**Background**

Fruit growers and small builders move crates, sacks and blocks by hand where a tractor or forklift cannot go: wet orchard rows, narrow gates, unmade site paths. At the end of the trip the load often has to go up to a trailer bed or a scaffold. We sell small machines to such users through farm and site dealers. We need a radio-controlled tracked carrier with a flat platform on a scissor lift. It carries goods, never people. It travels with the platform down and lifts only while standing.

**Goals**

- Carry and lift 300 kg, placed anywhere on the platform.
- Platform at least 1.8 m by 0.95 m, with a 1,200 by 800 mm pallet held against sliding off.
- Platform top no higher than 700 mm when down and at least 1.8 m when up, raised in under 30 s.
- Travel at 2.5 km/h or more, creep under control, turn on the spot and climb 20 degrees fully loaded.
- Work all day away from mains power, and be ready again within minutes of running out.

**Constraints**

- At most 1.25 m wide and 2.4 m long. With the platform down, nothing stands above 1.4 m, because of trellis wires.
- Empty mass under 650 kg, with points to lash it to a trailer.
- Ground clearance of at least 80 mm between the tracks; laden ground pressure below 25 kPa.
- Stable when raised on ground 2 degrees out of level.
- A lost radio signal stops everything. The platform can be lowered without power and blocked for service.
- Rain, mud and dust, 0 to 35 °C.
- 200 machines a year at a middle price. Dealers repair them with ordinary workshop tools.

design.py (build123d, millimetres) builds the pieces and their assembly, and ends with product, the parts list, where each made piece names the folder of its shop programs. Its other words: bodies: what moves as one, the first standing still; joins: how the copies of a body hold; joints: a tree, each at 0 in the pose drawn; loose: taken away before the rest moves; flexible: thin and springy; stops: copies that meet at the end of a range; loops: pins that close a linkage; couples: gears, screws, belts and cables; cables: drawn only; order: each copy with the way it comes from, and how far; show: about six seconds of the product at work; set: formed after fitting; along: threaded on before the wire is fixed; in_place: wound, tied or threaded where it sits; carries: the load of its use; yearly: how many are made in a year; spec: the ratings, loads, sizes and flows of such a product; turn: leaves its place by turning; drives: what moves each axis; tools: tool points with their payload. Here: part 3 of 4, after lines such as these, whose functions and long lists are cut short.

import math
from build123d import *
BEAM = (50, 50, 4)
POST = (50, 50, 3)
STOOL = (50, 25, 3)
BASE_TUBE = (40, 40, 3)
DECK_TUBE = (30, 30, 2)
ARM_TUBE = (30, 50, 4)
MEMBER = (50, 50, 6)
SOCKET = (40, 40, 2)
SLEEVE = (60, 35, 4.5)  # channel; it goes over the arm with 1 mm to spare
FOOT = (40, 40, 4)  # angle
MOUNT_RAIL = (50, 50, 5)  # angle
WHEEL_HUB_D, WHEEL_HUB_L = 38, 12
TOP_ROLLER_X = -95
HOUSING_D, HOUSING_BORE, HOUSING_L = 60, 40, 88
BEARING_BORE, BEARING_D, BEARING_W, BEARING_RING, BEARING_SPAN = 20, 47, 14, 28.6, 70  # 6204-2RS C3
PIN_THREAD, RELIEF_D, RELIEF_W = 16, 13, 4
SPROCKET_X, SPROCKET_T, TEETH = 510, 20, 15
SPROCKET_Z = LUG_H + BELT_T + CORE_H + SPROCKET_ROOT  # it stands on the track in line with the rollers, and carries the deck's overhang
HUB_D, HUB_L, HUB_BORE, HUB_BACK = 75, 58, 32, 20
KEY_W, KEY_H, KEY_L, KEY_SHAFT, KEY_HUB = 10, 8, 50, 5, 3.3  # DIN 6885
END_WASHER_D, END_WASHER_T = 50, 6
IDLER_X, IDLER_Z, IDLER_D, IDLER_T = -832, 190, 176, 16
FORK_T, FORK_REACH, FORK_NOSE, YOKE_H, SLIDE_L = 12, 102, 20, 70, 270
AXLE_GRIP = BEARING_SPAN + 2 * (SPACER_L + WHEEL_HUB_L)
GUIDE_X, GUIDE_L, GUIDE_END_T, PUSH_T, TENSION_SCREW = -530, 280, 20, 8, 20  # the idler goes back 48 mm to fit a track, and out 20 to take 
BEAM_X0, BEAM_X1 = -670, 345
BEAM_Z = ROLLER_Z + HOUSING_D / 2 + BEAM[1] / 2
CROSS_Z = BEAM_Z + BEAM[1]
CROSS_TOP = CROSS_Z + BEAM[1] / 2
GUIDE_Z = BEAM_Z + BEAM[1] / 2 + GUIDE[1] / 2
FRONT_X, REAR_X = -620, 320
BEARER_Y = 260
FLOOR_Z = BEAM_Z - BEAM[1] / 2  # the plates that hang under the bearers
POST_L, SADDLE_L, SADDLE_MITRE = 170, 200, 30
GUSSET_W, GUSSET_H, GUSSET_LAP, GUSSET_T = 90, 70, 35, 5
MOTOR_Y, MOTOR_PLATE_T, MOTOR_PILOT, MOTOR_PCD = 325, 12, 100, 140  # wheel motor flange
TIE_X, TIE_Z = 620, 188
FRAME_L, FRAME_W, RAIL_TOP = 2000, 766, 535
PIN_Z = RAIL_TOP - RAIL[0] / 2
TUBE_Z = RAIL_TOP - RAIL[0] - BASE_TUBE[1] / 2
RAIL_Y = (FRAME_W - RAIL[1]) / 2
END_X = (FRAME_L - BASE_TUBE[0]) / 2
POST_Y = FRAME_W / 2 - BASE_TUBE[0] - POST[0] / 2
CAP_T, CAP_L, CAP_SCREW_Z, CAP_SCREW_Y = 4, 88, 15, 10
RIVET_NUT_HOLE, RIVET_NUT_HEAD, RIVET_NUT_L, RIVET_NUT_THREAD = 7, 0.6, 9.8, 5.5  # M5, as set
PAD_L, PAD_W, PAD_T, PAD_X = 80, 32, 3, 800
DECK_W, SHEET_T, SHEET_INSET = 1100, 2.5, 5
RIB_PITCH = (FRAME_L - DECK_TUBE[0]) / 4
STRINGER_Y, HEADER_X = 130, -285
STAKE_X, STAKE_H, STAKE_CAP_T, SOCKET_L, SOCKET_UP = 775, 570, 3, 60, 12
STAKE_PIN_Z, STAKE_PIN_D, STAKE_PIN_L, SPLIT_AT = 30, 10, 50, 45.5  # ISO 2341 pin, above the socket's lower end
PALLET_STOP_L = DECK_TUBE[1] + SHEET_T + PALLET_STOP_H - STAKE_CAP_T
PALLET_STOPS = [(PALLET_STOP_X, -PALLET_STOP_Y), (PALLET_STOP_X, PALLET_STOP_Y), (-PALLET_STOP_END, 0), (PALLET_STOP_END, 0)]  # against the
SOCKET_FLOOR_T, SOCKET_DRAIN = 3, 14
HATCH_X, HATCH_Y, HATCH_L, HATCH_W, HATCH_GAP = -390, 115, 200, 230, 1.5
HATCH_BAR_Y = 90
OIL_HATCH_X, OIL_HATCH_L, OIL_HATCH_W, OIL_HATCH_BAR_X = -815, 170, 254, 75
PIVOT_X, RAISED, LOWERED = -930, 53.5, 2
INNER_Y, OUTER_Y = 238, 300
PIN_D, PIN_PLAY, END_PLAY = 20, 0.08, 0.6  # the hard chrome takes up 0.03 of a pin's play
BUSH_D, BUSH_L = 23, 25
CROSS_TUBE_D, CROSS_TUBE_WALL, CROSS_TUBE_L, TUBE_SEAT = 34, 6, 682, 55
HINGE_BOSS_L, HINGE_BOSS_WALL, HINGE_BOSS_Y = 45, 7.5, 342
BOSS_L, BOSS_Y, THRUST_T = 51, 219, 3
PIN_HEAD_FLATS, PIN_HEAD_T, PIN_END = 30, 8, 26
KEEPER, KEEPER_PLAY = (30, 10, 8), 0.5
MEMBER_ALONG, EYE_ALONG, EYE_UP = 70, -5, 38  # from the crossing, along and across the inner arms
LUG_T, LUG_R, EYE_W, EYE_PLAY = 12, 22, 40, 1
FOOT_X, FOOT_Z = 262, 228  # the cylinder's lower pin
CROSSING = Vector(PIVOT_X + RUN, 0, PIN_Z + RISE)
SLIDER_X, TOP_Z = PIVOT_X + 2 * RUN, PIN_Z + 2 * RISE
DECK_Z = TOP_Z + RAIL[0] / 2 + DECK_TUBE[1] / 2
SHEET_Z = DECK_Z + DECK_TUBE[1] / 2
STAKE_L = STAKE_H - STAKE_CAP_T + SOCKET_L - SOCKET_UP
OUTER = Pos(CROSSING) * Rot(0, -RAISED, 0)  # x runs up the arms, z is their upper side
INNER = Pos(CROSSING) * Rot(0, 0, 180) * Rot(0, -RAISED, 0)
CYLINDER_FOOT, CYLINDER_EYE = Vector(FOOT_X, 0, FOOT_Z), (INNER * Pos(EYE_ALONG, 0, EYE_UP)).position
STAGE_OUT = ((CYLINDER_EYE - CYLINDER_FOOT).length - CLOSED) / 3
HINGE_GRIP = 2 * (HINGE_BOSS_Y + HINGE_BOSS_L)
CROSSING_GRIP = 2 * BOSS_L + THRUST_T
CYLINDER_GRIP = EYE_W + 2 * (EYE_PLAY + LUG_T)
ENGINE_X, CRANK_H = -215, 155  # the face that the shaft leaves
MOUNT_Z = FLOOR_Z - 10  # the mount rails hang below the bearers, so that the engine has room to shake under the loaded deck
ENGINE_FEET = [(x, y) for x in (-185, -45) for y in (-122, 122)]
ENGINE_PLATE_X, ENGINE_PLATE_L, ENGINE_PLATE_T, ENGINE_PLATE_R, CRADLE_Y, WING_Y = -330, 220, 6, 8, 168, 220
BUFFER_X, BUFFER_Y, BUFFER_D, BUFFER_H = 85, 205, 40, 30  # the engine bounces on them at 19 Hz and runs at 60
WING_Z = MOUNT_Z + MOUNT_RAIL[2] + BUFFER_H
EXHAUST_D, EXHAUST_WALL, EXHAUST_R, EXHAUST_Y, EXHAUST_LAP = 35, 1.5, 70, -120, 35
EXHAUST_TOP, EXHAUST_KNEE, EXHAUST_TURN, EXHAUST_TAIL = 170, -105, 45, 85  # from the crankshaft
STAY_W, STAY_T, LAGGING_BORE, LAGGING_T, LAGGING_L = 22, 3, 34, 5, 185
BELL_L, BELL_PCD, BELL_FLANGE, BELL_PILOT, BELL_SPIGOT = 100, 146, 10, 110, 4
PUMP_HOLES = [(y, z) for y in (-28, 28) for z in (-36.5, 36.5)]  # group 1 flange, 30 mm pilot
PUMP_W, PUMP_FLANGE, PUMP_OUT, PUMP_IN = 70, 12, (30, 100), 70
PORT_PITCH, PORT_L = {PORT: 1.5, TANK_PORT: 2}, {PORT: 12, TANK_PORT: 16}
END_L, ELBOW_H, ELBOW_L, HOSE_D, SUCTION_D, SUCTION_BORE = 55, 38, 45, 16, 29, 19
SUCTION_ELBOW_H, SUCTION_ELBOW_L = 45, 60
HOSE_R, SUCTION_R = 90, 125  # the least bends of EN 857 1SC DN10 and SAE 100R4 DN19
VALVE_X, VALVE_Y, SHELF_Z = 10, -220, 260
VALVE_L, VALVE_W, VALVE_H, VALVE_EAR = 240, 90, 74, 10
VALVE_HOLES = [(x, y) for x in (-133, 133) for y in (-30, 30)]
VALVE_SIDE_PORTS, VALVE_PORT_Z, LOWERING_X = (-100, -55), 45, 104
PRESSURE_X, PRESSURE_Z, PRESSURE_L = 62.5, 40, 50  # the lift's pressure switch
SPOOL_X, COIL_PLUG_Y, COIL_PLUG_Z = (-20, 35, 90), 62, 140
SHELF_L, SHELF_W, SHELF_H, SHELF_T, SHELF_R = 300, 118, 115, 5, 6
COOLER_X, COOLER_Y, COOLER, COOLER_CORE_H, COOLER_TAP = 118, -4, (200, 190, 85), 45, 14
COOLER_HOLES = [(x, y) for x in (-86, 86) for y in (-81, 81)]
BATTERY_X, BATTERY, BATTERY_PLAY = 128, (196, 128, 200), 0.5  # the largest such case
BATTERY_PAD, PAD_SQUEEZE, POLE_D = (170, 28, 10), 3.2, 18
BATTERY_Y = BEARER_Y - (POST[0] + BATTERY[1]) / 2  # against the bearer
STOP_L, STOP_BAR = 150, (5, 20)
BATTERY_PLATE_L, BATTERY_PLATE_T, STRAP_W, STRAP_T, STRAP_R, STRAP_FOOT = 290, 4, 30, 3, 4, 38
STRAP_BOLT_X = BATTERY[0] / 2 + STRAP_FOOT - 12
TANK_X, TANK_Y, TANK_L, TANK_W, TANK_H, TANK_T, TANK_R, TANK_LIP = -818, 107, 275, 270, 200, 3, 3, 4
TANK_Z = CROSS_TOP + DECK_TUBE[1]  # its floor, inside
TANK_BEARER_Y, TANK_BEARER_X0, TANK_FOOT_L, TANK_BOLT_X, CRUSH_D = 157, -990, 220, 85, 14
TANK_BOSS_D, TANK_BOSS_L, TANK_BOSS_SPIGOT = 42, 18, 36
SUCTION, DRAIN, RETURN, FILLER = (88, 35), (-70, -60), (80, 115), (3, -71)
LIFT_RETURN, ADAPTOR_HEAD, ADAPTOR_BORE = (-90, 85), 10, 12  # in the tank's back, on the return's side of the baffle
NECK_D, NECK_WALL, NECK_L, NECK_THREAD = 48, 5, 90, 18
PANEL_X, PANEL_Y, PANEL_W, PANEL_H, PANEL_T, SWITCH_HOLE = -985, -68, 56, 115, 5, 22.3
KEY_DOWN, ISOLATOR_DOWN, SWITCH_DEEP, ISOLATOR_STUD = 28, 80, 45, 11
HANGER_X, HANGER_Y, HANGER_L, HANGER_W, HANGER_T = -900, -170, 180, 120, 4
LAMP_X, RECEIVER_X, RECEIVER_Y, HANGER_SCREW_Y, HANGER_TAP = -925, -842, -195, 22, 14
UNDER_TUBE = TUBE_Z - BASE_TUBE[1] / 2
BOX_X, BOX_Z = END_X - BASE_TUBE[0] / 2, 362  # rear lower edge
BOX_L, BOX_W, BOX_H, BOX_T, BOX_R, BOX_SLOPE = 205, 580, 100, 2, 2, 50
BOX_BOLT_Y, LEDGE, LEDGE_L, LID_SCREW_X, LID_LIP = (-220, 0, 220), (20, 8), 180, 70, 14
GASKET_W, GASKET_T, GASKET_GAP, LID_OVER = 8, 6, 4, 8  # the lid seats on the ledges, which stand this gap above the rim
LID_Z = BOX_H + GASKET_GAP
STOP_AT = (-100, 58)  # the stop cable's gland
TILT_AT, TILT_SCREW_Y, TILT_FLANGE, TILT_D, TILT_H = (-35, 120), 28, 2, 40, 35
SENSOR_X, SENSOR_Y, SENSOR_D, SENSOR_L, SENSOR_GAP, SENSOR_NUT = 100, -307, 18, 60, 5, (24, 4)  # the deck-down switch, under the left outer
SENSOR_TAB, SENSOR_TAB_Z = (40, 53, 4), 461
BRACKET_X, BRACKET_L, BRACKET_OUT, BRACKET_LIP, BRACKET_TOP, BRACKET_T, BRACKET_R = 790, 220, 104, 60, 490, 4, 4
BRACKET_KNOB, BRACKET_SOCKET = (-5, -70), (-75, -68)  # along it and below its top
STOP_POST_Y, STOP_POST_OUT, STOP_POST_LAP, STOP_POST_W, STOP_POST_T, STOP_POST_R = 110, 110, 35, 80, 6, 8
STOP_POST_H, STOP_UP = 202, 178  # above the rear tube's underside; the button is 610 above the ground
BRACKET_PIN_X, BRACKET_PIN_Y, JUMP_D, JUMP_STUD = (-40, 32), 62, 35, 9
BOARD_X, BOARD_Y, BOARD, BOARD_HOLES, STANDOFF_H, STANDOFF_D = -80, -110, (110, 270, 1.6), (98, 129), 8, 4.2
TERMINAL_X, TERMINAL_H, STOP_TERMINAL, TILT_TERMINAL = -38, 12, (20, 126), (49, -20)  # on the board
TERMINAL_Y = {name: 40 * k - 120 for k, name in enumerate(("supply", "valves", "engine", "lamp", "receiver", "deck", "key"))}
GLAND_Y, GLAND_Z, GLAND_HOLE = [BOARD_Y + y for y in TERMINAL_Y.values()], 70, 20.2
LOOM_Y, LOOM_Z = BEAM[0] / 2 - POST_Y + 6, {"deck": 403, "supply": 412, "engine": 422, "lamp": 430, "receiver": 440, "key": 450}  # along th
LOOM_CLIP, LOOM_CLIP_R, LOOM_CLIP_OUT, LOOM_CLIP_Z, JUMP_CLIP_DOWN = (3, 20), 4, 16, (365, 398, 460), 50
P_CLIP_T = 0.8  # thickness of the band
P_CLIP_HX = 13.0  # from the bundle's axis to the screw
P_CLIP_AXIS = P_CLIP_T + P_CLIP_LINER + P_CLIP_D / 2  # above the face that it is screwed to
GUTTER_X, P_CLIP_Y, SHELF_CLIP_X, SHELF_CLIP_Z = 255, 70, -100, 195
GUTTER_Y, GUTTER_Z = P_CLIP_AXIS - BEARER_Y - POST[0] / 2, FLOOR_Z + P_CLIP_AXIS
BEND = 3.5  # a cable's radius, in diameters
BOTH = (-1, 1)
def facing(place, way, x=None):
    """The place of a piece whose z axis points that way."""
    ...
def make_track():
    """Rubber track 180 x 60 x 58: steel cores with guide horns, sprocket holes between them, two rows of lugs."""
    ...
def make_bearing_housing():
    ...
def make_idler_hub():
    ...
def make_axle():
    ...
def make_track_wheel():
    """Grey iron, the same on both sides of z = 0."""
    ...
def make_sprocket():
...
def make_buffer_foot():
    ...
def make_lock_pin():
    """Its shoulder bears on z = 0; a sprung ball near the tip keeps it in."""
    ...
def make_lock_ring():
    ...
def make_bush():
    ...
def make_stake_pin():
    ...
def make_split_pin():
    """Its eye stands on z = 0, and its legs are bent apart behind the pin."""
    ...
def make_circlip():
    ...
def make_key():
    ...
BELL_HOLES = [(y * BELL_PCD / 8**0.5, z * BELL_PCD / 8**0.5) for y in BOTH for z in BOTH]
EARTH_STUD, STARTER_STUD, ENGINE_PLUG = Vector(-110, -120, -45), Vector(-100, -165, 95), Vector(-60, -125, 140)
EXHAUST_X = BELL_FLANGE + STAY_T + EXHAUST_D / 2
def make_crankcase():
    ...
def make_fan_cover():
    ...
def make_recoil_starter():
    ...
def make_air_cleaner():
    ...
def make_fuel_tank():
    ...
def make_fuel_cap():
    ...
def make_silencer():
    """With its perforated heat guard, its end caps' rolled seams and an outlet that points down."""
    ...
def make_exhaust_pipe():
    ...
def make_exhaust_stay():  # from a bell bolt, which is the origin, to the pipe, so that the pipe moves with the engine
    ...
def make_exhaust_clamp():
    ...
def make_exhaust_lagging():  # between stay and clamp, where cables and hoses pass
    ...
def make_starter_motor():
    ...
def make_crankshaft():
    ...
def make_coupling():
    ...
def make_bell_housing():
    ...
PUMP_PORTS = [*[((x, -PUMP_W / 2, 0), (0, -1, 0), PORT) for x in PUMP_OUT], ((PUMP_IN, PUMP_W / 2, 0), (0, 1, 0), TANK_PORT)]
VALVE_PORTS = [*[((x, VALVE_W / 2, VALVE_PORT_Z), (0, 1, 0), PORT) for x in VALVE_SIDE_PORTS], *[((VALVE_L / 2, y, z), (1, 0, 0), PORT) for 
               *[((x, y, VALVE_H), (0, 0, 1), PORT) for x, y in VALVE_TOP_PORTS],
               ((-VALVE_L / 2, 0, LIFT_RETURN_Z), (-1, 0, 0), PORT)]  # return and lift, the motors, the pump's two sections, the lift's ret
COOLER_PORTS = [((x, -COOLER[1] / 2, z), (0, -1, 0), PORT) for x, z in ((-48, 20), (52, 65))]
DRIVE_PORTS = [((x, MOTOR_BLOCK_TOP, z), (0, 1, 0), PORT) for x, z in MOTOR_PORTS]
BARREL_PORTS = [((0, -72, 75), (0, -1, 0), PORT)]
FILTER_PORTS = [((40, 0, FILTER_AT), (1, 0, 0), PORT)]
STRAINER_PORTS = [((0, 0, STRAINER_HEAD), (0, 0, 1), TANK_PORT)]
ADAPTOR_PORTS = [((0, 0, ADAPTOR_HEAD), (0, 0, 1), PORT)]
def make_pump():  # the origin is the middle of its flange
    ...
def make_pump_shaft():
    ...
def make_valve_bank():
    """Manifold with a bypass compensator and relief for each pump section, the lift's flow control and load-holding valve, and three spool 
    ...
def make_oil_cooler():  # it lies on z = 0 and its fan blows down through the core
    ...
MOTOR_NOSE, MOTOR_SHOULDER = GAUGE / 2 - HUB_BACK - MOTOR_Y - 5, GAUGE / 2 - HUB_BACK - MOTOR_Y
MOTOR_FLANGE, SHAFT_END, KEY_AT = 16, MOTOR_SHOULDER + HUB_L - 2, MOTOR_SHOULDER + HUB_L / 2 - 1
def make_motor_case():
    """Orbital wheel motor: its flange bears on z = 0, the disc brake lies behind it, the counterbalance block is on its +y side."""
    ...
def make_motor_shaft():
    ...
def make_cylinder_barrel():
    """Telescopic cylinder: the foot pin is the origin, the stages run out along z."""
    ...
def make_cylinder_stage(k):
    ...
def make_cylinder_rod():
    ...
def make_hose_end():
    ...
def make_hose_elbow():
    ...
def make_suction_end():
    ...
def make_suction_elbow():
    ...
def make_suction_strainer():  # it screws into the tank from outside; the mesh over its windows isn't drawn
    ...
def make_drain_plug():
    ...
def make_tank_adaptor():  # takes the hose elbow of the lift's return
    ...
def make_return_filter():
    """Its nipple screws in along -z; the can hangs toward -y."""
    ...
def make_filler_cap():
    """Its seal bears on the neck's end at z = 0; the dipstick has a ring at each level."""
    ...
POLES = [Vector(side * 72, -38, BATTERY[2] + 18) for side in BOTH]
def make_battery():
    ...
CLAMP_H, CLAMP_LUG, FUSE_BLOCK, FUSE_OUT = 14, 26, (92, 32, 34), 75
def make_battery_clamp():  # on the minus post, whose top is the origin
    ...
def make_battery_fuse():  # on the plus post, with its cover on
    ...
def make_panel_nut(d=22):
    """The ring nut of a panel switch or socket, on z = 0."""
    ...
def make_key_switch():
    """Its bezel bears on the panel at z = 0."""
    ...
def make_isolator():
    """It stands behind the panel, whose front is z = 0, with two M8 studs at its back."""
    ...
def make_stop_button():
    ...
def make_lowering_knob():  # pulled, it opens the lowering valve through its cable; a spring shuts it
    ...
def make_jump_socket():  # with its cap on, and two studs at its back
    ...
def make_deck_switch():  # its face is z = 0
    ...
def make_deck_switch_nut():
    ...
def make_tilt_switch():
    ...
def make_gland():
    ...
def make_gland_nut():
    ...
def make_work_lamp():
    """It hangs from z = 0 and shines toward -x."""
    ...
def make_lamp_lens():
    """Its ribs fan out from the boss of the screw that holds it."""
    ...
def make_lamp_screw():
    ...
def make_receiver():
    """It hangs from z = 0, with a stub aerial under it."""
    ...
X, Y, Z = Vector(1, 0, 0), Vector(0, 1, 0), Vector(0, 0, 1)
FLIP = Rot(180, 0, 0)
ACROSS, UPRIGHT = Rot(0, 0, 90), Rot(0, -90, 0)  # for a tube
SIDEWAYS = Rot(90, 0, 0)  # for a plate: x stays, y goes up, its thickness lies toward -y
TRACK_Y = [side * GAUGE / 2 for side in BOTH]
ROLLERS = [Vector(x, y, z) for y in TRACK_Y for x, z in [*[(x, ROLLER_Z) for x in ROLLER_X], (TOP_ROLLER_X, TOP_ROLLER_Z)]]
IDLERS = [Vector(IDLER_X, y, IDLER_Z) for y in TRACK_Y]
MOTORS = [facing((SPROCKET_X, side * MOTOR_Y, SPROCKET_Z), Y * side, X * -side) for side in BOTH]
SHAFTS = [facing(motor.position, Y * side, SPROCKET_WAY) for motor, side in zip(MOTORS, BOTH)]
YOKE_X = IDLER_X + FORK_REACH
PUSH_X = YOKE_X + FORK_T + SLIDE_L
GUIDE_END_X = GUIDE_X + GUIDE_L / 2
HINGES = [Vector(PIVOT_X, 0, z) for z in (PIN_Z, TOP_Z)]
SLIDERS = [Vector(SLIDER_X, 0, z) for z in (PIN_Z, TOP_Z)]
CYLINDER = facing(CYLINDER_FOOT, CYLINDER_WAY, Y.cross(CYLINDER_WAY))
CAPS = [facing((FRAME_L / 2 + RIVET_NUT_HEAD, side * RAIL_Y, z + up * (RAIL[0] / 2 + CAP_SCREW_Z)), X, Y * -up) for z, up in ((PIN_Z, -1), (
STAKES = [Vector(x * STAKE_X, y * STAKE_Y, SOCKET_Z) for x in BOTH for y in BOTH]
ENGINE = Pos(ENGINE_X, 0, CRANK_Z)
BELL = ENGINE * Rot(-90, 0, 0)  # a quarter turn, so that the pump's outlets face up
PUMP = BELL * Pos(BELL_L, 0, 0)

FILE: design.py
BUFFERS = [Pos(ENGINE_PLATE_X + x * BUFFER_X, y * BUFFER_Y, WING_Z) * FLIP for y in BOTH for x in BOTH]  # studs up
EXHAUST = ENGINE * Pos(EXHAUST_X, EXHAUST_Y, 0)
COOLER_AT = Pos(COOLER_X, COOLER_Y, FLOOR_Z)
VALVE = Pos(VALVE_X, VALVE_Y, SHELF_Z)
TANK = Pos(TANK_X, TANK_Y, TANK_Z)
TANK_BOSSES = [TANK * facing((TANK_L / 2, *SUCTION), X), TANK * facing((*DRAIN, -TANK_T), -Z), TANK * facing((RETURN[0], -TANK_W / 2, RETURN[1]), -Y, X),
               TANK * facing((TANK_L / 2, *LIFT_RETURN), X, -Y)]
TANK_PORTS = [boss * Pos(0, 0, TANK_BOSS_L) for boss in TANK_BOSSES]
TANK_BOLTS = [TANK * Pos(x * TANK_BOLT_X, y * TANK_BEARER_Y, 0) for y in BOTH for x in BOTH]
BATTERY_AT = Pos(BATTERY_X, BATTERY_Y, FLOOR_Z)
P_CLIPS = [facing((SHELF_CLIP_X, GUTTER_Y - P_CLIP_AXIS, SHELF_CLIP_Z), Y, Z), Pos(GUTTER_X, P_CLIP_Y, FLOOR_Z) * Rot(0, 0, 180)]
BOX = Pos(BOX_X, 0, BOX_Z)
BOARD_AT = BOX * Pos(BOARD_X, BOARD_Y, STANDOFF_H)
GLANDS = [*[BOX * facing((-BOX_L, y, GLAND_Z), -X) for y in GLAND_Y], BOX * facing((STOP_AT[0], BOX_W / 2 + BOX_T, STOP_AT[1]), Y, X)]
TILT = BOX * Pos(*TILT_AT, STANDOFF_H)
BRACKET = Pos(BRACKET_X, FRAME_W / 2, BRACKET_TOP)
KNOB, JUMP = [BRACKET * facing((along, BRACKET_OUT, z), Y, X) for along, z in (BRACKET_KNOB, BRACKET_SOCKET)]
STOP_POST = Pos(FRAME_L / 2, STOP_POST_Y, UNDER_TUBE)
STOP = STOP_POST * facing((STOP_POST_OUT, 0, STOP_UP), X, Y)
LOCK_PINS = [BRACKET * Pos(along, BRACKET_PIN_Y, 0) * ACROSS for along in BRACKET_PIN_X]
LOW = math.radians(LOWERED)
SENSOR = Pos(SENSOR_X, SENSOR_Y, PIN_Z + (SENSOR_X - PIVOT_X) * math.tan(LOW) - SLEEVE[0] / 2 / math.cos(LOW) - SENSOR_GAP)
CYLINDER_PINS = [facing(eye - Y * CYLINDER_GRIP / 2, Y, corner) for eye, corner in ((CYLINDER_FOOT, X), (CYLINDER_EYE, -INNER.z_axis.direction))]
KEY_SWITCH, ISOLATOR = [facing((PANEL_X, PANEL_Y, UNDER_TUBE - down), -X, -Y) for down in (KEY_DOWN, ISOLATOR_DOWN)]
LAMP, RECEIVER = Pos(LAMP_X, HANGER_Y, UNDER_TUBE - HANGER_T), Pos(RECEIVER_X, RECEIVER_Y, UNDER_TUBE - HANGER_T)


def ends(centres, out):
    """At each centre a place on either side, so far out along y, with z pointing outward."""
    return [facing(centre + Y * side * out, Y * side, X) for centre in centres for side in BOTH]


def fitting(unit, port, toward=None):
    """The place of a fitting in a unit's port; an elbow points toward that way of the unit."""
    return unit * facing(port[0], port[1], toward)


SAG = Vector(math.cos(math.radians(35)), 0, -math.sin(math.radians(35)))  # the lift's hose hangs in a bow, which lets the barrel swing
ELBOWS = [*[fitting(COOLER_AT, port, -X) for port in COOLER_PORTS], fitting(VALVE, VALVE_PORTS[0], -Z), fitting(TANK_PORTS[2], FILTER_PORTS[0], Z),
          fitting(VALVE, VALVE_PORTS[1], SAG), facing(fitting(CYLINDER, BARREL_PORTS[0]).position, -Y, (-SAG.X, 0, SAG.Z)),
          *[fitting(MOTORS[0], port, -X) for port in DRIVE_PORTS], *[fitting(MOTORS[1], port, X) for port in DRIVE_PORTS], fitting(TANK_PORTS[3], ADAPTOR_PORTS[0], X)]
HOSE_ENDS = [*[fitting(VALVE, port, Y) for port in VALVE_PORTS[2:-1]], *[fitting(PUMP, port, X) for port in PUMP_PORTS[:2]], fitting(VALVE, VALVE_PORTS[-1], Y)]
SUCTION_END, SUCTION_ELBOW = fitting(TANK_PORTS[0], STRAINER_PORTS[0]), fitting(PUMP, PUMP_PORTS[2], Z)

if __name__ == "__main__":
    def copies(piece, places):
        return [place * piece for place in places]

    rail_plug, rail_cap, hinge_boss = make_rail_plug(), make_rail_cap(), make_hinge_boss()
    spacer, washer_16, nut_16, nut_8 = make_idler_spacer(), make_washer(*WASHER[16]), make_nut(16), make_nut(8)
    screw_5, panel_nut = make_bolt(5, 16), make_panel_nut()
    rivet_nuts = [cap * Pos(side * CAP_SCREW_Y, 0, -RIVET_NUT_HEAD) for cap in CAPS for side in BOTH]
    axles = ROLLERS + IDLERS
    rails = lambda z: [facing((0, side * FRAME_W / 2, z), Y * -side, Z * -side) for side in BOTH]
    plugs = lambda z: [facing((-FRAME_L / 2, side * RAIL_Y, z), -X, Y * side) for side in BOTH]
    sleeves = lambda frame, y: [frame * facing((0, side * (y + ARM_TUBE[0] / 2 + SLEEVE[2]), 0), Y * -side, X) for side in BOTH]
    washers = [*ends(axles, AXLE_GRIP / 2), *[facing(eye + Y * (CYLINDER_GRIP / 2 + END_PLAY), Y) for eye in (CYLINDER_FOOT, CYLINDER_EYE)]]
    heavy_washers = [place * FLIP for place in ends([CROSSING], BOSS_Y - END_PLAY)]
    nuts = [*[place * Pos(0, 0, WASHER[16][2]) for place in washers], *[place * Pos(0, 0, HEAVY_WASHER[16][2]) for place in heavy_washers], *ends(HINGES, HINGE_GRIP / 2)]
    stake_pins = [facing(foot + (SOCKET[0] / 2, 0, STAKE_PIN_Z), X, Z) for foot in STAKES]
    boss_starts = (BOSS_Y, BOSS_Y + BOSS_L + THRUST_T)
    assembly = Compound(children=[
        *copies(make_track_beam(), [Pos((BEAM_X0 + BEAM_X1) / 2, y, BEAM_Z) for y in TRACK_Y]),  # Track beam
        *copies(make_bearing_housing(), [facing(centre, Y) for centre in ROLLERS]),  # Bearing housing
        *copies(make_roller_stool(), [Pos(TOP_ROLLER_X, y, BEAM_Z + (BEAM[1] + STOOL[1]) / 2) for y in TRACK_Y]),  # Roller stool
        *copies(make_guide_tube(), [Pos(GUIDE_X, y, GUIDE_Z) for y in TRACK_Y]),  # Guide tube
        *copies(make_guide_end(), [facing((GUIDE_END_X, y, GUIDE_Z), X, Y) for y in TRACK_Y]),  # Guide end
        Pos(FRONT_X, 0, CROSS_Z) * ACROSS * make_front_beam(),  # Front beam-1
        Pos(REAR_X, 0, CROSS_Z) * ACROSS * make_rear_beam(),  # Rear beam-1
        Pos(REAR_X, 0, BEAM_Z) * ACROSS * make_lug_beam(),  # Lug beam-1
        *copies(make_bearer(), [Pos((BEAM_X0 + BEAM_X1) / 2, side * BEARER_Y, BEAM_Z) for side in BOTH]),  # Bearer
        *copies(make_foot_lug(), [Pos(FOOT_X, side * (CYLINDER_GRIP - LUG_T) / 2 + LUG_T / 2, FOOT_Z) * SIDEWAYS for side in BOTH]),  # Foot lug
        *copies(make_mount_rail(), [Pos(ENGINE_PLATE_X, 0, MOUNT_Z) * Rot(0, 0, turn) * Pos(0, POST[0] / 2 - BEARER_Y, 0) for turn in (0, 180)]),  # Mount rail
        Pos(BATTERY_X, 0, FLOOR_Z - BATTERY_PLATE_T) * make_battery_plate(),  # Battery plate-1
        BATTERY_AT * Pos(0, -(BATTERY[1] + STOP_BAR[0] + BATTERY_PLAY) / 2, STOP_BAR[1] / 2) * make_battery_stop(),  # Battery stop-1
        Pos(VALVE_X, -BEARER_Y - POST[0] / 2, SHELF_Z) * ACROSS * make_valve_shelf(),  # Valve shelf-1
        *copies(make_post(), [Pos(x, side * POST_Y, CROSS_TOP + POST_L / 2) * UPRIGHT for side in BOTH for x in (FRONT_X, REAR_X)]),  # Post
        *copies(make_saddle(), [Pos(x, side * POST_Y, CROSS_TOP + POST_L + POST[1] / 2) * SIDEWAYS for side in BOTH for x in (FRONT_X, REAR_X)]),  # Saddle
        *copies(make_gusset(), [facing((FRONT_X + BEAM[0] / 2 + GUSSET_T * (side > 0), side * (POST_Y - POST[0] / 2), CROSS_TOP), X * -side, Y * -side) for side in BOTH]),  # Gusset
        *copies(make_loom_clip(), [Pos(x, side * (POST_Y - POST[0] / 2), LOOM_CLIP_Z[0] - down) * Rot(0, 0, -90 * side) for x, side, down in ((FRONT_X, -1, 0), (REAR_X, -1, 0), (REAR_X, 1, JUMP_CLIP_DOWN))]),  # Loom clip
        *copies(make_motor_plate(), [Pos(SPROCKET_X, y, SPROCKET_Z) * SIDEWAYS for y in (-MOTOR_Y, MOTOR_Y + MOTOR_PLATE_T)]),  # Motor plate
        Pos(TIE_X, 0, TIE_Z) * ACROSS * make_tie_tube(),  # Tie tube-1
        *copies(make_tank_bearer(), [Pos((TANK_BEARER_X0 + FRONT_X + BEAM[0] / 2) / 2, TANK_Y + side * TANK_BEARER_Y, TANK_Z - DECK_TUBE[1] / 2) for side in BOTH]),  # Tank bearer
        *copies(make_crush_sleeve(), TANK_BOLTS),  # Crush sleeve
        Pos(TANK_BEARER_X0 + DECK_TUBE[0] / 2 + 2, TANK_Y, TANK_Z - DECK_TUBE[1] / 2) * ACROSS * make_tank_guard(),  # Tank guard-1

        *copies(make_side_tube(), [Pos(0, -RAIL_Y, TUBE_Z) * FLIP, Pos(0, RAIL_Y, TUBE_Z)]),  # Side tube
        Pos(-END_X, 0, TUBE_Z) * ACROSS * make_front_tube(),  # Front tube-1
        Pos(END_X, 0, TUBE_Z) * Rot(0, 0, -90) * make_rear_tube(),  # Rear tube-1
        *copies(make_box_sleeve(), [facing((FRAME_L / 2, y, TUBE_Z), X) for y in BOX_BOLT_Y]),  # Box sleeve
        *copies(make_base_rail(), rails(PIN_Z)),  # Base rail
        *copies(rail_plug, plugs(PIN_Z)),  # Base rail plug
        *copies(rail_cap, CAPS[:2]),  # Base rail cap
        *copies(hinge_boss, ends(HINGES[:1], HINGE_BOSS_Y)),  # Base hinge boss
        *copies(make_lashing_hook(), [facing((x * FRAME_L / 2, y * FRAME_W / 2, TUBE_Z), Z * x * y, X * x) for x in BOTH for y in BOTH]),  # Lashing hook
        *copies(make_rest_pad(), [Pos(x * PAD_X, side * RAIL_Y, RAIL_TOP) for side in BOTH for x in BOTH]),  # Rest pad
        facing((PANEL_X + PANEL_T, PANEL_Y, UNDER_TUBE), -X, -Y) * make_switch_panel(),  # Switch panel-1
        Pos(HANGER_X, HANGER_Y, UNDER_TUBE - HANGER_T) * make_lamp_hanger(),  # Lamp hanger-1
        Pos(SENSOR_X, SENSOR_Y, SENSOR_TAB_Z) * make_sensor_tab(),  # Sensor tab-1
        BRACKET * ACROSS * make_service_bracket(),  # Service bracket-1
        STOP_POST * make_stop_post(),  # Stop post-1
        *copies(make_lock_pin(), LOCK_PINS),  # Lock pin
        *copies(make_lock_ring(), LOCK_PINS),  # Lock pin ring

        *copies(make_bearing_ring(BEARING_RING + 0.6, BEARING_D), ends(axles, BEARING_SPAN / 2 - BEARING_W)),  # Bearing outer ring
        *copies(make_bearing_ring(BEARING_BORE, BEARING_RING), ends(axles, BEARING_SPAN / 2 - BEARING_W)),  # Bearing inner ring
        *copies(make_shaft_seal(), [place * FLIP for place in ends(axles, HOUSING_L / 2)]),  # Shaft seal
        *copies(make_axle(), [facing(centre, Y) for centre in axles]),  # Axle
        *copies(spacer, ends(ROLLERS, BEARING_SPAN / 2)),  # Wheel spacer
        *copies(make_track_wheel(), [place * Rot(0, 0, 20 * (k // 2)) for k, place in enumerate(ends(ROLLERS, (AXLE_GRIP - WHEEL_HUB_L) / 2))]),  # Track wheel
        *copies(washer_16, washers),  # Washer M16
        *copies(make_washer(*HEAVY_WASHER[16]), heavy_washers),  # Heavy washer
        *copies(nut_16, nuts),  # Locknut M16
        *copies(make_idler_hub(), [facing(centre, Y) for centre in IDLERS]),  # Idler hub
        *copies(make_idler_disc(), [facing(centre - Y * IDLER_T / 2, Y) for centre in IDLERS]),  # Idler disc
        *copies(spacer, ends(IDLERS, BEARING_SPAN / 2)),  # Idler spacer
        *copies(make_fork_arm(), [Pos(centre + Y * (side * (AXLE_GRIP - FORK_T) / 2 + FORK_T / 2)) * SIDEWAYS for centre in IDLERS for side in BOTH]),  # Fork arm
        *copies(make_fork_yoke(), [facing((YOKE_X, y, GUIDE_Z), X, Y) for y in TRACK_Y]),  # Fork yoke
        *copies(make_fork_slide(), [Pos(PUSH_X - SLIDE_L / 2, y, GUIDE_Z) for y in TRACK_Y]),  # Fork slide
        *copies(make_push_plate(), [facing((PUSH_X, y, GUIDE_Z), X, Y) for y in TRACK_Y]),  # Push plate
        *copies(make_bolt(TENSION_SCREW, 100), [facing((PUSH_X + PUSH_T + 100, y, GUIDE_Z), X) for y in TRACK_Y]),  # Tension screw
        *copies(make_nut(TENSION_SCREW, False), [facing((GUIDE_END_X + GUIDE_END_T, y, GUIDE_Z), X) for y in TRACK_Y]),  # Tension nut
        *copies(make_motor_case(), MOTORS),  # Track motor
        *copies(make_motor_shaft(), SHAFTS),  # Track motor shaft
        *copies(make_bolt(12, 30), [motor * place * Pos(0, 0, -MOTOR_FLANGE) * FLIP for motor in MOTORS for place in PolarLocations(MOTOR_PCD / 2, 4, 45).locations]),  # Motor bolt
        *copies(make_key(), [shaft * facing((HUB_BORE / 2 - KEY_SHAFT, 0, KEY_AT), X, Z) for shaft in SHAFTS]),  # Sprocket key
        *copies(make_sprocket_hub(), [shaft * Pos(0, 0, MOTOR_SHOULDER) for shaft in SHAFTS]),  # Sprocket hub
        *copies(make_sprocket(), [shaft * Pos(0, 0, MOTOR_SHOULDER + HUB_BACK - SPROCKET_T / 2) for shaft in SHAFTS]),  # Sprocket
        *copies(make_end_washer(), [shaft * Pos(0, 0, MOTOR_SHOULDER + HUB_L) for shaft in SHAFTS]),  # End washer
        *copies(make_bolt(10, 25), [shaft * Pos(0, 0, MOTOR_SHOULDER + HUB_L + END_WASHER_T) for shaft in SHAFTS]),  # Sprocket bolt
        *copies(make_track(), [Pos(0, y, 0) for y in TRACK_Y]),  # Track

        *copies(make_arm(), [frame * Pos(0, side * y, 0) for frame, y in ((OUTER, OUTER_Y), (INNER, -INNER_Y)) for side in BOTH]),  # Arm
        *copies(make_arm_sleeve(), sleeves(OUTER, OUTER_Y) + sleeves(INNER, INNER_Y)[::-1]),  # Arm sleeve
        *copies(make_cross_tube(), [facing(centre, Y) for centre in HINGES + SLIDERS]),  # Cross tube
        *copies(make_crossing_boss(), [place for out in boss_starts[::-1] for place in ends([CROSSING], out)]),  # Crossing boss
        INNER * Pos(MEMBER_ALONG, 0, (SLEEVE[0] + MEMBER[1]) / 2) * ACROSS * make_cross_member(),  # Cross member-1
        *copies(make_head_lug(), [INNER * Pos(EYE_ALONG, side * (CYLINDER_GRIP - LUG_T) / 2 + LUG_T / 2, EYE_UP) * SIDEWAYS for side in BOTH]),  # Head lug
        *copies(make_bush(), [*ends(HINGES, CROSS_TUBE_L / 2 - BUSH_L), *ends(SLIDERS, SLIDER_Y),
                              *[place for start in boss_starts[::-1] for out in (start, start + BOSS_L - BUSH_L) for place in ends([CROSSING], out)]]),  # Bush
        *copies(make_washer(*WASHER[20]), ends([CROSSING], BOSS_Y + BOSS_L)),  # Thrust washer
        *copies(make_crossing_pin(), [place * FLIP for place in ends([CROSSING], BOSS_Y + CROSSING_GRIP)]),  # Crossing pin
        *copies(make_hinge_pin(), [facing(centre, Y) for centre in HINGES]),  # Hinge pin
        *copies(make_stub_axle(), ends(SLIDERS, CROSS_TUBE_L / 2)),  # Stub axle
        *copies(make_slider_roller(), ends(SLIDERS, SLIDER_Y)),  # Slider roller
        *copies(make_circlip(), ends(SLIDERS, CROSS_TUBE_L / 2 + CLIP_AT + 0.05)),  # Circlip
        CYLINDER * make_cylinder_barrel(),  # Cylinder barrel-1
        CYLINDER * Pos(0, 0, STAGE_OUT) * make_cylinder_stage(0),  # Cylinder first stage-1
        CYLINDER * Pos(0, 0, 2 * STAGE_OUT) * make_cylinder_stage(1),  # Cylinder second stage-1
        CYLINDER * Pos(0, 0, 3 * STAGE_OUT) * make_cylinder_rod(),  # Cylinder rod-1
        *copies(make_cylinder_pin(), CYLINDER_PINS),  # Cylinder pin
        *copies(make_pin_keeper(), [pin * Pos(0, (PIN_HEAD_FLATS + KEEPER[1]) / 2 + KEEPER_PLAY, -KEEPER[2] / 2) for pin in CYLINDER_PINS]),  # Pin keeper

        *copies(make_deck_side(), [Pos(0, -(DECK_W - DECK_TUBE[0]) / 2, DECK_Z) * FLIP, Pos(0, (DECK_W - DECK_TUBE[0]) / 2, DECK_Z)]),  # Deck side
        Pos(-2 * RIB_PITCH, 0, DECK_Z) * ACROSS * make_deck_front(),  # Deck front-1
        Pos(2 * RIB_PITCH, 0, DECK_Z) * Rot(0, 0, -90) * make_deck_rear(),  # Deck rear-1
        *copies(make_deck_rib(), [Pos(k * RIB_PITCH, 0, DECK_Z) * ACROSS for k in (-1, 0, 1)]),  # Deck rib
        *copies(make_deck_stringer(), [Pos(bay * RIB_PITCH, side * STRINGER_Y, DECK_Z) for bay in (-1.5, 0.5, 1.5) for side in BOTH]),  # Deck stringer
        Pos(HEADER_X, 0, DECK_Z) * ACROSS * make_hatch_header(),  # Hatch header-1
        *copies(make_deck_rail(), rails(TOP_Z)),  # Deck rail
        *copies(rail_plug, plugs(TOP_Z)),  # Deck rail plug
        *copies(rail_cap, CAPS[2:]),  # Deck rail cap
        *copies(make_rivet_nut(BASE_TUBE[2]), rivet_nuts[:4]),  # Base rivet nut
        *copies(make_rivet_nut(DECK_TUBE[2]), rivet_nuts[4:]),  # Deck rivet nut
        *copies(screw_5, [nut * Pos(0, 0, RIVET_NUT_HEAD + CAP_T) for nut in rivet_nuts]),  # Cap screw
        *copies(hinge_boss, ends(HINGES[1:], HINGE_BOSS_Y)),  # Deck hinge boss
        Pos(0, 0, SHEET_Z) * make_deck_sheet(),  # Deck sheet-1
        Pos(HATCH_X, HATCH_Y, SHEET_Z) * make_hatch(),  # Hatch-1
        *copies(make_hatch_bar(), [Pos((HEADER_X - RIB_PITCH) / 2, HATCH_Y + side * HATCH_BAR_Y, SHEET_Z - STOP_BAR[1] / 2) for side in BOTH]),  # Hatch bar
        Pos(OIL_HATCH_X, 0, SHEET_Z) * make_oil_hatch(),  # Oil hatch-1
        *copies(make_oil_hatch_bar(), [Pos(OIL_HATCH_X + side * OIL_HATCH_BAR_X, 0, SHEET_Z - LEDGE[1] / 2) * ACROSS for side in BOTH]),  # Oil hatch bar
        *copies(make_bolt(5, 10), [Pos(OIL_HATCH_X + side * OIL_HATCH_BAR_X, 0, SHEET_Z + SHEET_T) for side in BOTH]),  # Oil hatch screw
        *copies(make_pallet_stop(), [Pos(x, y, SHEET_Z - DECK_TUBE[1] + PALLET_STOP_L / 2) * UPRIGHT for x, y in PALLET_STOPS]),  # Pallet stop
        *copies(make_stake_socket(), [Pos(foot + Z * SOCKET_L / 2) * UPRIGHT for foot in STAKES]),  # Stake socket
        *copies(make_socket_floor(), [Pos(foot - Z * SOCKET_FLOOR_T) for foot in STAKES]),  # Socket floor
        *copies(make_stake(), [Pos(foot + Z * STAKE_L / 2) * UPRIGHT for foot in STAKES]),  # Stake
        *copies(make_stake_cap(), [Pos(foot + Z * STAKE_L) for foot in STAKES] + [Pos(x, y, SHEET_Z - DECK_TUBE[1] + PALLET_STOP_L) for x, y in PALLET_STOPS]),  # Stake cap
        *copies(make_stake_pin(), stake_pins),  # Stake pin
        *copies(make_washer(*HEAVY_WASHER[10]), [pin * Pos(0, 0, -SOCKET[0] - HEAVY_WASHER[10][2]) for pin in stake_pins]),  # Stake washer
        *copies(make_split_pin(), [facing(pin.position - (SPLIT_AT, side * STAKE_PIN_D / 2, 0), Y * -side, Z) for pin, side in zip(stake_pins, BOTH * 2)]),  # Split pin

        *copies(make_buffer_foot(), BUFFERS),  # Buffer foot
        *copies(make_buffer_rubber(), BUFFERS),  # Buffer rubber
        *copies(make_buffer_stud(), BUFFERS),  # Buffer stud
        *copies(make_bolt(8, 12), [place * Pos(0, 0, BUFFER_H + MOUNT_RAIL[2]) for place in BUFFERS]),  # Buffer bolt
        *copies(nut_8, [place * Pos(0, 0, -ENGINE_PLATE_T) * FLIP for place in BUFFERS]),  # Buffer nut
        Pos(ENGINE_PLATE_X, 0, MOUNT_Z) * ACROSS * make_engine_plate(),  # Engine plate-1
        ENGINE * make_crankcase(),  # Engine crankcase-1
        ENGINE * make_fan_cover(),  # Engine fan cover-1
        ENGINE * make_recoil_starter(),  # Engine recoil starter-1
        ENGINE * make_air_cleaner(),  # Engine air cleaner-1
        ENGINE * make_fuel_tank(),  # Engine fuel tank-1
        ENGINE * Pos(-150, 141, 298) * make_fuel_cap(),  # Engine fuel cap-1
        ENGINE * make_silencer(),  # Engine silencer-1
        ENGINE * make_starter_motor(),  # Engine starter motor-1
        ENGINE * make_crankshaft(),  # Engine crankshaft-1
        *copies(make_bolt(10, 25), [ENGINE * Pos(x, y, -CRANK_H - ENGINE_PLATE_T) * FLIP for x, y in ENGINE_FEET]),  # Engine bolt
        ENGINE * make_coupling(),  # Coupling-1
        BELL * make_bell_housing(),  # Bell housing-1
        *copies(make_bolt(8, 25), [ENGINE * facing((BELL_FLANGE + STAY_T * (k == 0), y, z), X) for k, (y, z) in enumerate(BELL_HOLES)]),  # Bell bolt
        EXHAUST * make_exhaust_pipe(),  # Exhaust pipe-1
        ENGINE * facing((BELL_FLANGE, *BELL_HOLES[0]), X, Y) * make_exhaust_stay(),  # Exhaust stay-1
        EXHAUST * Pos(0, 0, EXHAUST_TOP - 5) * make_exhaust_clamp(),  # Exhaust clamp-1
        EXHAUST * Pos(0, 0, BELL_HOLES[0][1] + STAY_W / 2) * make_exhaust_lagging(),  # Exhaust lagging-1
        PUMP * make_pump(),  # Pump-1
        Pos(PUMP.position) * make_pump_shaft(),  # Pump shaft-1
        *copies(make_pump_screw(), [PUMP * facing((PUMP_FLANGE, y, z), X) for y, z in PUMP_HOLES]),  # Pump bolt
        VALVE * make_valve_bank(),  # Valve bank-1
        *copies(make_bolt(8, 25), [VALVE * Pos(x, y, VALVE_EAR) for x, y in VALVE_HOLES]),  # Valve bolt
        *copies(nut_8, [VALVE * Pos(x, y, -SHELF_T) * FLIP for x, y in VALVE_HOLES]),  # Valve nut
        COOLER_AT * make_oil_cooler(),  # Oil cooler-1
        *copies(make_bolt(8, 16), [COOLER_AT * Pos(x, y, -BATTERY_PLATE_T) * FLIP for x, y in COOLER_HOLES]),  # Cooler bolt
        *copies(make_hose_elbow(), ELBOWS),  # Hose elbow
        *copies(make_hose_end(), HOSE_ENDS),  # Hose end
        TANK_PORTS[0] * make_suction_strainer(),  # Suction strainer-1
        SUCTION_END * make_suction_end(),  # Suction end-1
        SUCTION_ELBOW * make_suction_elbow(),  # Suction elbow-1
        TANK * make_tank_body(),  # Tank body-1
        TANK * ACROSS * make_tank_hood(),  # Tank hood-1
        TANK * Pos(TANK_L / 2 - TANK_T, TANK_T / 2, 0) * SIDEWAYS * make_tank_baffle(),  # Tank baffle-1
        *copies(make_tank_foot(), [TANK * Rot(0, 0, turn) * Pos(0, TANK_W / 2, 0) for turn in (180, 0)]),  # Tank foot
        *copies(make_tank_boss(), TANK_BOSSES),  # Tank boss
        TANK * Pos(*FILLER, TANK_H) * make_filler_neck(),  # Filler neck-1
        TANK * Pos(*FILLER, TANK_H + NECK_L) * make_filler_cap(),  # Filler cap-1
        TANK_PORTS[1] * make_drain_plug(),  # Drain plug-1
        TANK_PORTS[2] * make_return_filter(),  # Return filter-1
        TANK_PORTS[3] * make_tank_adaptor(),  # Tank adaptor-1
        *copies(make_bolt(8, 45), [place * Pos(0, 0, FOOT[2]) for place in TANK_BOLTS]),  # Tank bolt
        *copies(nut_8, [place * Pos(0, 0, -DECK_TUBE[1]) * FLIP for place in TANK_BOLTS]),  # Tank nut

        BATTERY_AT * make_battery(),  # Battery-1
        BATTERY_AT * Pos(0, 0, BATTERY[2] - PAD_SQUEEZE) * make_battery_pad(),  # Battery pad-1
        BATTERY_AT * make_battery_strap(),  # Battery strap-1
        *copies(make_bolt(8, 20), [BATTERY_AT * Pos(side * STRAP_BOLT_X, 0, -BATTERY_PLATE_T) * FLIP for side in BOTH]),  # Strap bolt
        *copies(nut_8, [BATTERY_AT * Pos(side * STRAP_BOLT_X, 0, STRAP_T) for side in BOTH]),  # Strap nut
        BATTERY_AT * Pos(POLES[0]) * make_battery_fuse(),  # Battery fuse-1
        BATTERY_AT * Pos(POLES[1]) * make_battery_clamp(),  # Battery clamp-1
        *copies(make_p_clip_band(), P_CLIPS),  # P-clip band
        *copies(make_p_clip_liner(), P_CLIPS),  # P-clip liner
        *copies(screw_5, [clip * Pos(P_CLIP_HX, 0, 2 * P_CLIP_T + 0.2) for clip in P_CLIPS]),  # Clip screw
        *copies(make_nut(5), [clip * Pos(P_CLIP_HX, 0, -plate) * FLIP for clip, plate in zip(P_CLIPS, (SHELF_T, BATTERY_PLATE_T))]),  # Clip nut
        BOX * make_box_tray(),  # Box tray-1
        BOX * Pos(0, -BOX_W / 2, 0) * SIDEWAYS * make_box_end(),  # Box end-1
        BOX * Pos(0, BOX_W / 2 + BOX_T, 0) * SIDEWAYS * make_stop_end(),  # Stop end-1
        *copies(make_lid_ledge(), [BOX * Pos(-BOX_L / 2, side * (BOX_W - LEDGE[0]) / 2, LID_Z - LEDGE[1] / 2) for side in BOTH]),  # Lid ledge
        BOX * make_box_lid(),  # Box lid-1
        BOX * Pos(LID_SCREW_X - BOX_L / 2, 0, LID_Z - STOP_BAR[1] / 2) * ACROSS * make_lid_bar(),  # Lid bar-1
        BOX * Pos(0, 0, LID_Z - GASKET_T) * make_lid_gasket(),  # Lid gasket-1
        *copies(make_washer(*WASHER[5]), [BOX * Pos(x, y, LID_Z + BOX_T) for x, y in LID_SCREWS]),  # Lid washer
        *copies(make_bolt(5, 10), [BOX * Pos(x, y, LID_Z + BOX_T + WASHER[5][2]) for x, y in LID_SCREWS]),  # Lid screw
        *copies(make_bolt(8, 50), [facing((FRAME_L / 2, y, TUBE_Z), X) for y in BOX_BOLT_Y]),  # Box bolt
        *copies(make_weld_nut(), [facing((BOX_X - BOX_T, y, TUBE_Z), -X, Y) for y in BOX_BOLT_Y]),  # Box nut
        *copies(make_standoff(), [BOX * Pos(x, y, 0) for x, y in STANDOFFS]),  # Standoff
        BOARD_AT * make_relay_board(),  # Relay board-1
        TILT * make_tilt_switch(),  # Tilt switch-1
        *copies(make_board_screw(), [BOX * Pos(x, y, STANDOFF_H + (TILT_FLANGE if (x, y) in TILT_SCREWS else BOARD[2])) for x, y in STANDOFFS]),  # Board screw
        *copies(make_gland(), GLANDS),  # Gland
        *copies(make_gland_nut(), [gland * Pos(0, 0, -BOX_T) * FLIP for gland in GLANDS]),  # Gland nut
        STOP * make_stop_button(),  # Stop button-1
        STOP * Pos(0, 0, -STOP_POST_T) * FLIP * panel_nut,  # Stop button nut-1
        KNOB * make_lowering_knob(),  # Lowering knob-1
        KNOB * Pos(0, 0, -BRACKET_T) * FLIP * panel_nut,  # Lowering knob nut-1
        JUMP * make_jump_socket(),  # Jump socket-1
        JUMP * Pos(0, 0, -BRACKET_T) * FLIP * make_panel_nut(JUMP_D),  # Jump socket nut-1
        SENSOR * make_deck_switch(),  # Deck switch-1
        *copies(make_deck_switch_nut(), [Pos(SENSOR_X, SENSOR_Y, SENSOR_TAB_Z + z) for z in (SENSOR_TAB[2], -SENSOR_NUT[1])]),  # Deck switch nut
        KEY_SWITCH * make_key_switch(),  # Key switch-1
        KEY_SWITCH * Pos(0, 0, -PANEL_T) * FLIP * panel_nut,  # Key switch nut-1
        ISOLATOR * make_isolator(),  # Isolator-1
        ISOLATOR * panel_nut,  # Isolator nut-1
        LAMP * make_work_lamp(),  # Work lamp-1
        LAMP * make_lamp_lens(),  # Work lamp lens-1
        LAMP * make_lamp_screw(),  # Work lamp screw-1
        RECEIVER * make_receiver(),  # Receiver-1
        *copies(screw_5, [unit * Pos(0, side * HANGER_SCREW_Y, HANGER_T) for unit in (LAMP, RECEIVER) for side in BOTH]),  # Hanger screw
    ])


# ---------------------------------------------------------------- the product
def named(piece, *numbers):
    return [f"{piece}-{n}" for n in numbers]


def first(piece, count):
    return named(piece, *range(1, count + 1))


def made(material, finish, *names, folder=None, **more):
    return {name: {"folder": folder or name.lower().replace(" ", "_"), "material": material, "finish": finish, **more} for name in names}


def bought(name, material, finish, grams, threads=()):
    return {"bought": name, "material": material, "finish": finish, "grams": grams, **({"threads": list(threads)} if threads else {})}


def thread(d, pitch, start, way, length, male=False):
    return {"male": male, "d": d, "pitch": pitch, "from": list(start), "to": list(Vector(start) + Vector(way) * length)}

def port_threads(ports):
    return [thread(d, PORT_PITCH[d], at, -Vector(way), PORT_L[d] + 3) for at, way, d in ports]


def pin_threads(*tips):
    return [thread(PIN_THREAD, 2, (0, 0, tip), Z * -math.copysign(1, tip), PIN_END - RELIEF_W, True) for tip in tips]


def nipple(d):
    return [thread(d, PORT_PITCH[d], (0, 0, 0), -Z, PORT_L[d], True)]


def joined(how, ones, others):
    """Each of the ones to each of the others."""
    return [[a, b, how] for a in ones for b in others]


def paired(how, ones, others):
    """The ones in turn, each to an equal share of the others."""
    share = len(others) // len(ones)
    return [[ones[k // share], b, how] for k, b in enumerate(others)]


def put(copies, way, travel=80):
    return {"put": copies, "from": list(way), "travel": travel}


def led_in(copies, *moves):
    return {"put": copies, "path": [list(move) for move in moves]}


def bearings(numbers):
    return [f"Bearing {ring} ring-{n}" for n in numbers for ring in ("outer", "inner")]


def from_both_sides(pieces, numbers, travel=80, way=1):
    """Odd copies come from -y, even ones from +y."""
    return [put([f"{piece}-{n}" for piece in pieces for n in numbers if n % 2 == odd], Y * side * way, travel) for odd, side in ((1, -1), (0, 1))]


def hinge(name, on, at, moves=None, axis=Y, **more):
    return {"name": name, "type": "hinge", "on": on, "moves": moves or name, "at": list(at), "axis": list(axis), **more}


S235, S355, C45, SHEET_STEEL = "mild steel S235", "structural steel S355", "steel C45", "steel DC01"
BLACK, RED, ZINC, YELLOW_ZINC = "#1d2024 paint", "#dc2f34 paint", "zinc steel", "brass"
DIESEL = "air-cooled diesel engine 186F, 6.3 kW at 3600 rpm, 12 V electric start with starter relay, charging coil with regulator, and fuel stop solenoid"
TELESCOPE = "telescopic hydraulic cylinder, single acting, 3 stages 70/58/45 x 804, bushed eyes for 20 mm pins, 160 bar, with hose-burst valve"
ORBITAL = "orbital hydraulic wheel motor 250 cm3, 450 N m at 130 bar, shaft 32 mm, with spring-applied multi-disc brake 500 N m, counterbalance and shuttle valves"
GEAR_PUMP = "tandem gear pump, group 1, 2 x 4 cm3, 160 bar"
STOP_BUTTON, KEY_LOCK = "one-piece emergency stop switch for a 22 mm hole, 1 NC, 12 V 5 A, IP65", "one-piece key switch for a 22 mm hole, off and on, 12 V 5 A, IP65"
MAIN_SWITCH, WORK_LAMP = "battery isolator switch 12 V 200 A, panel mount", "vehicle work lamp 12 V 18 W, IP67"
BEARING, BUFFER = "sealed deep groove ball bearing 6204-2RS C3, 20 x 47 x 14", "rubber buffer mount 40 x 30 M8, stud 23 mm and tapped hole"
LOCK_PIN, PULL_KNOB = "detent pin 12 x 100 with ring, stainless, 68 kN double shear", "pull knob with Bowden cable 1.3 m, spring return, for a 22 mm hole"
JUMP_SOCKET, DECK_SWITCH = "two-pole jump-start socket 12 V 200 A with cap, for a 35 mm hole", "inductive proximity switch M18 x 1, range 12 mm, PNP normally open, 10 to 30 V 200 mA, IP67"
CABLE_GLAND, P_CLIP = "black nylon gland M20 x 1.5 with locknut, for cables of 6 to 12 mm", "P-clip 10 mm, band 12 wide, rubber-lined steel, M5"
SWITCH_THREAD, SWITCH_NUT = [thread(22, 1.5, (0, 0, 0), -Z, 13, True)], [thread(22, 1.5, (0, 0, 0), Z, 6)]
HANGER_THREADS = [thread(5, 0.8, (0, side * HANGER_SCREW_Y, 0), -Z, HANGER_TAP) for side in BOTH]
RIVET_NUT = [thread(5, 0.8, (0, 0, RIVET_NUT_THREAD - RIVET_NUT_L), -Z, RIVET_NUT_THREAD)]
SIDES = ("left", "right")  # travelling engine first, the left side is -y
ROLLER_NAMES = [f"{side} {name}" for side in SIDES for name in [*[f"roller {k}" for k in range(1, 6)], "top roller"]]
SLIDER_NAMES = [f"{level} {side} slider" for level in ("lower", "upper") for side in SIDES]
ENGINE_PARTS = [f"Engine {part}-1" for part in ("crankcase", "fan cover", "recoil starter", "air cleaner", "fuel tank", "fuel cap", "silencer", "starter motor", "crankshaft")]
CYLINDER_PARTS = ["Cylinder barrel-1", "Cylinder first stage-1", "Cylinder second stage-1", "Cylinder rod-1"]
DECK_FRAME = [*first("Deck side", 2), "Deck front-1", "Deck rear-1", *first("Deck rib", 3), *first("Deck stringer", 6), "Hatch header-1"]
BOTTOM_HOUSINGS = named("Bearing housing", 1, 2, 3, 4, 5, 7, 8, 9, 10, 11)
BUFFER_PARTS = [copy for part in ("foot", "rubber", "stud") for copy in first(f"Buffer {part}", 4)]
INNER_WAY = INNER.x_axis.direction
PAYLOAD, SPROCKET_PEAK = 300, 450


def laid(d, finish, *corners, last="chassis", radius=None):
    """A cable or hose through these corners, each rounded."""
    corners = [Vector(corner) for corner in corners]
    ways = [(b - a).normalized() for a, b in zip(corners, corners[1:])]
    through = [(corners[0], ways[0])]
    for corner, before, after in zip(corners[1:], ways, ways[1:]):
        half, r = math.radians(before.get_angle(after)) / 2, radius or BEND * d
        middle = corner + (after - before).normalized() * r * (1 / math.cos(half) - 1)
        through += [(corner - before * r * math.tan(half), before), (middle, (before + after).normalized()), (corner + after * r * math.tan(half), after)]
    return {"d": d, "finish": finish, "through": [*[["chassis", list(at), list(way)] for at, way in through], [last, list(corners[-1]), list(ways[-1])]]}


def at(place, *point):
    return (place * Pos(*point)).position


def elbow(n, out=0):
    return at(ELBOWS[n - 1], ELBOW_L + out, 0, ELBOW_H)


def hose_end(n, out=0):
    return at(HOSE_ENDS[n - 1], 0, 0, END_L + out)


def hose(*corners, **more):
    return laid(HOSE_D, HOSE, *corners, radius=HOSE_R, **more)


def terminal(x, y):
    """From a plug on the board up to the height of the glands."""
    plug = at(BOARD_AT, x, y, BOARD[2] + TERMINAL_H)
    return [plug, Vector(plug.X, plug.Y, BOX_Z + GLAND_Z)]


def from_box(name):
    """From its plug, out through its gland, and into the loom if it runs there."""
    plug, turn = terminal(TERMINAL_X, TERMINAL_Y[name])
    return [plug, turn, turn - X * 160, *([(REAR_X + 150, LOOM_Y, LOOM_Z[name])] if name in LOOM_Z else [])]


def loom(name, x):
    return (x, LOOM_Y, LOOM_Z[name])


HOSE, RED_LEAD, BLACK_LEAD = "black rubber", "red plastic", "black plastic"
MINUS = at(BATTERY_AT, *POLES[1]) + (CLAMP_LUG, 0, -CLAMP_H / 2)
STARTER_FUSE, BOARD_FUSE = [at(BATTERY_AT, *POLES[0]) + (-FUSE_OUT, side * 8, 8) for side in BOTH]
EARTH, STARTER, STOP_SOLENOID = [at(ENGINE, *point) for point in (EARTH_STUD, STARTER_STUD, ENGINE_PLUG)]
STUDS = [at(ISOLATOR, side * ISOLATOR_STUD, 0, -SWITCH_DEEP) for side in BOTH]
TRUNK_Z = SHELF_Z + COIL_PLUG_Z - 8
SPLICE = Vector(loom("supply", 20))  # where the supply cable's two cores part
OVER_BEAM, BY_TANK = CROSS_TOP + 15, TANK_Y - TANK_W / 2 - 22
JUMP_Z = LOOM_CLIP_Z[1] - JUMP_CLIP_DOWN + 8
LOWERING_VALVE = at(VALVE, LOWERING_X + 12, VALVE_W / 2 + 20, VALVE_PORT_Z)
PRESSURE_SWITCH = at(VALVE, PRESSURE_X, -VALVE_W / 2 - PRESSURE_L, PRESSURE_Z)
INLET = at(SUCTION_ELBOW, SUCTION_ELBOW_L, 0, SUCTION_ELBOW_H)
HOSES = [
    laid(SUCTION_D, HOSE, at(SUCTION_END, 0, 0, END_L), at(SUCTION_END, 0, 0, END_L + 160), (INLET.X, SUCTION_END.position.Y, INLET.Z), INLET, radius=SUCTION_R),
    *[hose(hose_end(n + 2), hose_end(n + 2, 105), hose_end(n, 96), hose_end(n)) for n in (5, 6)],  # pump to valves
    hose(elbow(5), elbow(5, 55), elbow(6, 55), elbow(6), last="barrel"),
    *[hose(hose_end(n), hose_end(n, 35), hose_end(n, 140) + Z * 40, elbow(to, 35), elbow(to)) for n, to in ((1, 8), (2, 7))],  # left motor
    *[hose(hose_end(n), hose_end(n, out), elbow(to, back), elbow(to)) for n, out, to, back in ((3, 180, 9, 130), (4, 150, 10, 125))],  # right motor
    hose(elbow(3), elbow(3, 105), elbow(1)),  # valves to cooler
    hose(elbow(2), elbow(2, 45), (-70, -225, 215), (-330, -225, 215), elbow(4, 100), elbow(4)),  # cooler to filter
    hose(hose_end(9), hose_end(9, 165), (elbow(11).X, VALVE_Y, elbow(11).Z), elbow(11)),  # lift to tank
    laid(6, BLACK_LEAD, at(KNOB, 0, 0, -SWITCH_DEEP), at(KNOB, 0, 0, -SWITCH_DEEP - 25), (738, 320, 400), (700, LOWERING_VALVE.Y, 350), LOWERING_VALVE + X * 70, LOWERING_VALVE, radius=60),  # Bowden cable
]
LEADS = [
    laid(10, RED_LEAD, STARTER_FUSE, STARTER_FUSE - X * 36, (-52, -175, STARTER.Z), (-190, -200, STARTER.Z), STARTER + X * 40, STARTER),
    laid(10, BLACK_LEAD, MINUS, MINUS + X * 40, (GUTTER_X, MINUS.Y, GUTTER_Z), (GUTTER_X, -140, GUTTER_Z), (GUTTER_X, -210, SHELF_CLIP_Z), (GUTTER_X, GUTTER_Y, SHELF_CLIP_Z),
         (-450, GUTTER_Y, SHELF_CLIP_Z), (-570, -190, OVER_BEAM), (-630, -150, OVER_BEAM), (-655, BY_TANK, 288), (-800, BY_TANK, 288), STUDS[1] + X * 55, STUDS[1]),
    laid(10, BLACK_LEAD, STUDS[0], STUDS[0] + X * 70, (-800, BY_TANK, 305), (-625, BY_TANK, 305), (-600, -150, 275), (-520, -175, EARTH.Z), (EARTH.X, -175, EARTH.Z), EARTH),
    *[laid(10, colour, at(JUMP, side * JUMP_STUD, 0, -SWITCH_DEEP), at(JUMP, side * JUMP_STUD, 0, -SWITCH_DEEP - 50), (690, -LOOM_Y, z), *rest) for colour, side, z, rest in (
        (RED_LEAD, -1, JUMP_Z + 15, [(260, -LOOM_Y, JUMP_Z + 15), (130, BOARD_FUSE.Y, BOARD_FUSE.Z), BOARD_FUSE + X * FUSE_BLOCK[0]]),
        (BLACK_LEAD, 1, JUMP_Z, [(MINUS.X - CLAMP_LUG, -LOOM_Y, JUMP_Z), MINUS + (-CLAMP_LUG, 15, 4)]))],
    laid(10, BLACK_LEAD, *from_box("supply"), SPLICE),
    laid(5, RED_LEAD, SPLICE, loom("supply", -22), (-22, -150, 412), (-52, -30, 400), BOARD_FUSE + (-45, 0, 8), BOARD_FUSE),
    laid(5, BLACK_LEAD, SPLICE, loom("supply", -265), (-265, -200, 300), EARTH + (50, 4, 0), EARTH + (6, 4, 0)),
    laid(8, BLACK_LEAD, *from_box("engine"), loom("engine", STOP_SOLENOID.X), STOP_SOLENOID - Y * 15),
    laid(12, BLACK_LEAD, *from_box("valves"), (560, VALVE_Y, TRUNK_Z), (VALVE_X + SPOOL_X[0] + 30, VALVE_Y, TRUNK_Z)),
    *[laid(6, BLACK_LEAD, (VALVE_X + x + 30, VALVE_Y, TRUNK_Z), (VALVE_X + x, VALVE_Y, TRUNK_Z), (VALVE_X + x, VALVE_Y + side * (COIL_PLUG_Y - 14), TRUNK_Z)) for x in SPOOL_X for side in BOTH],
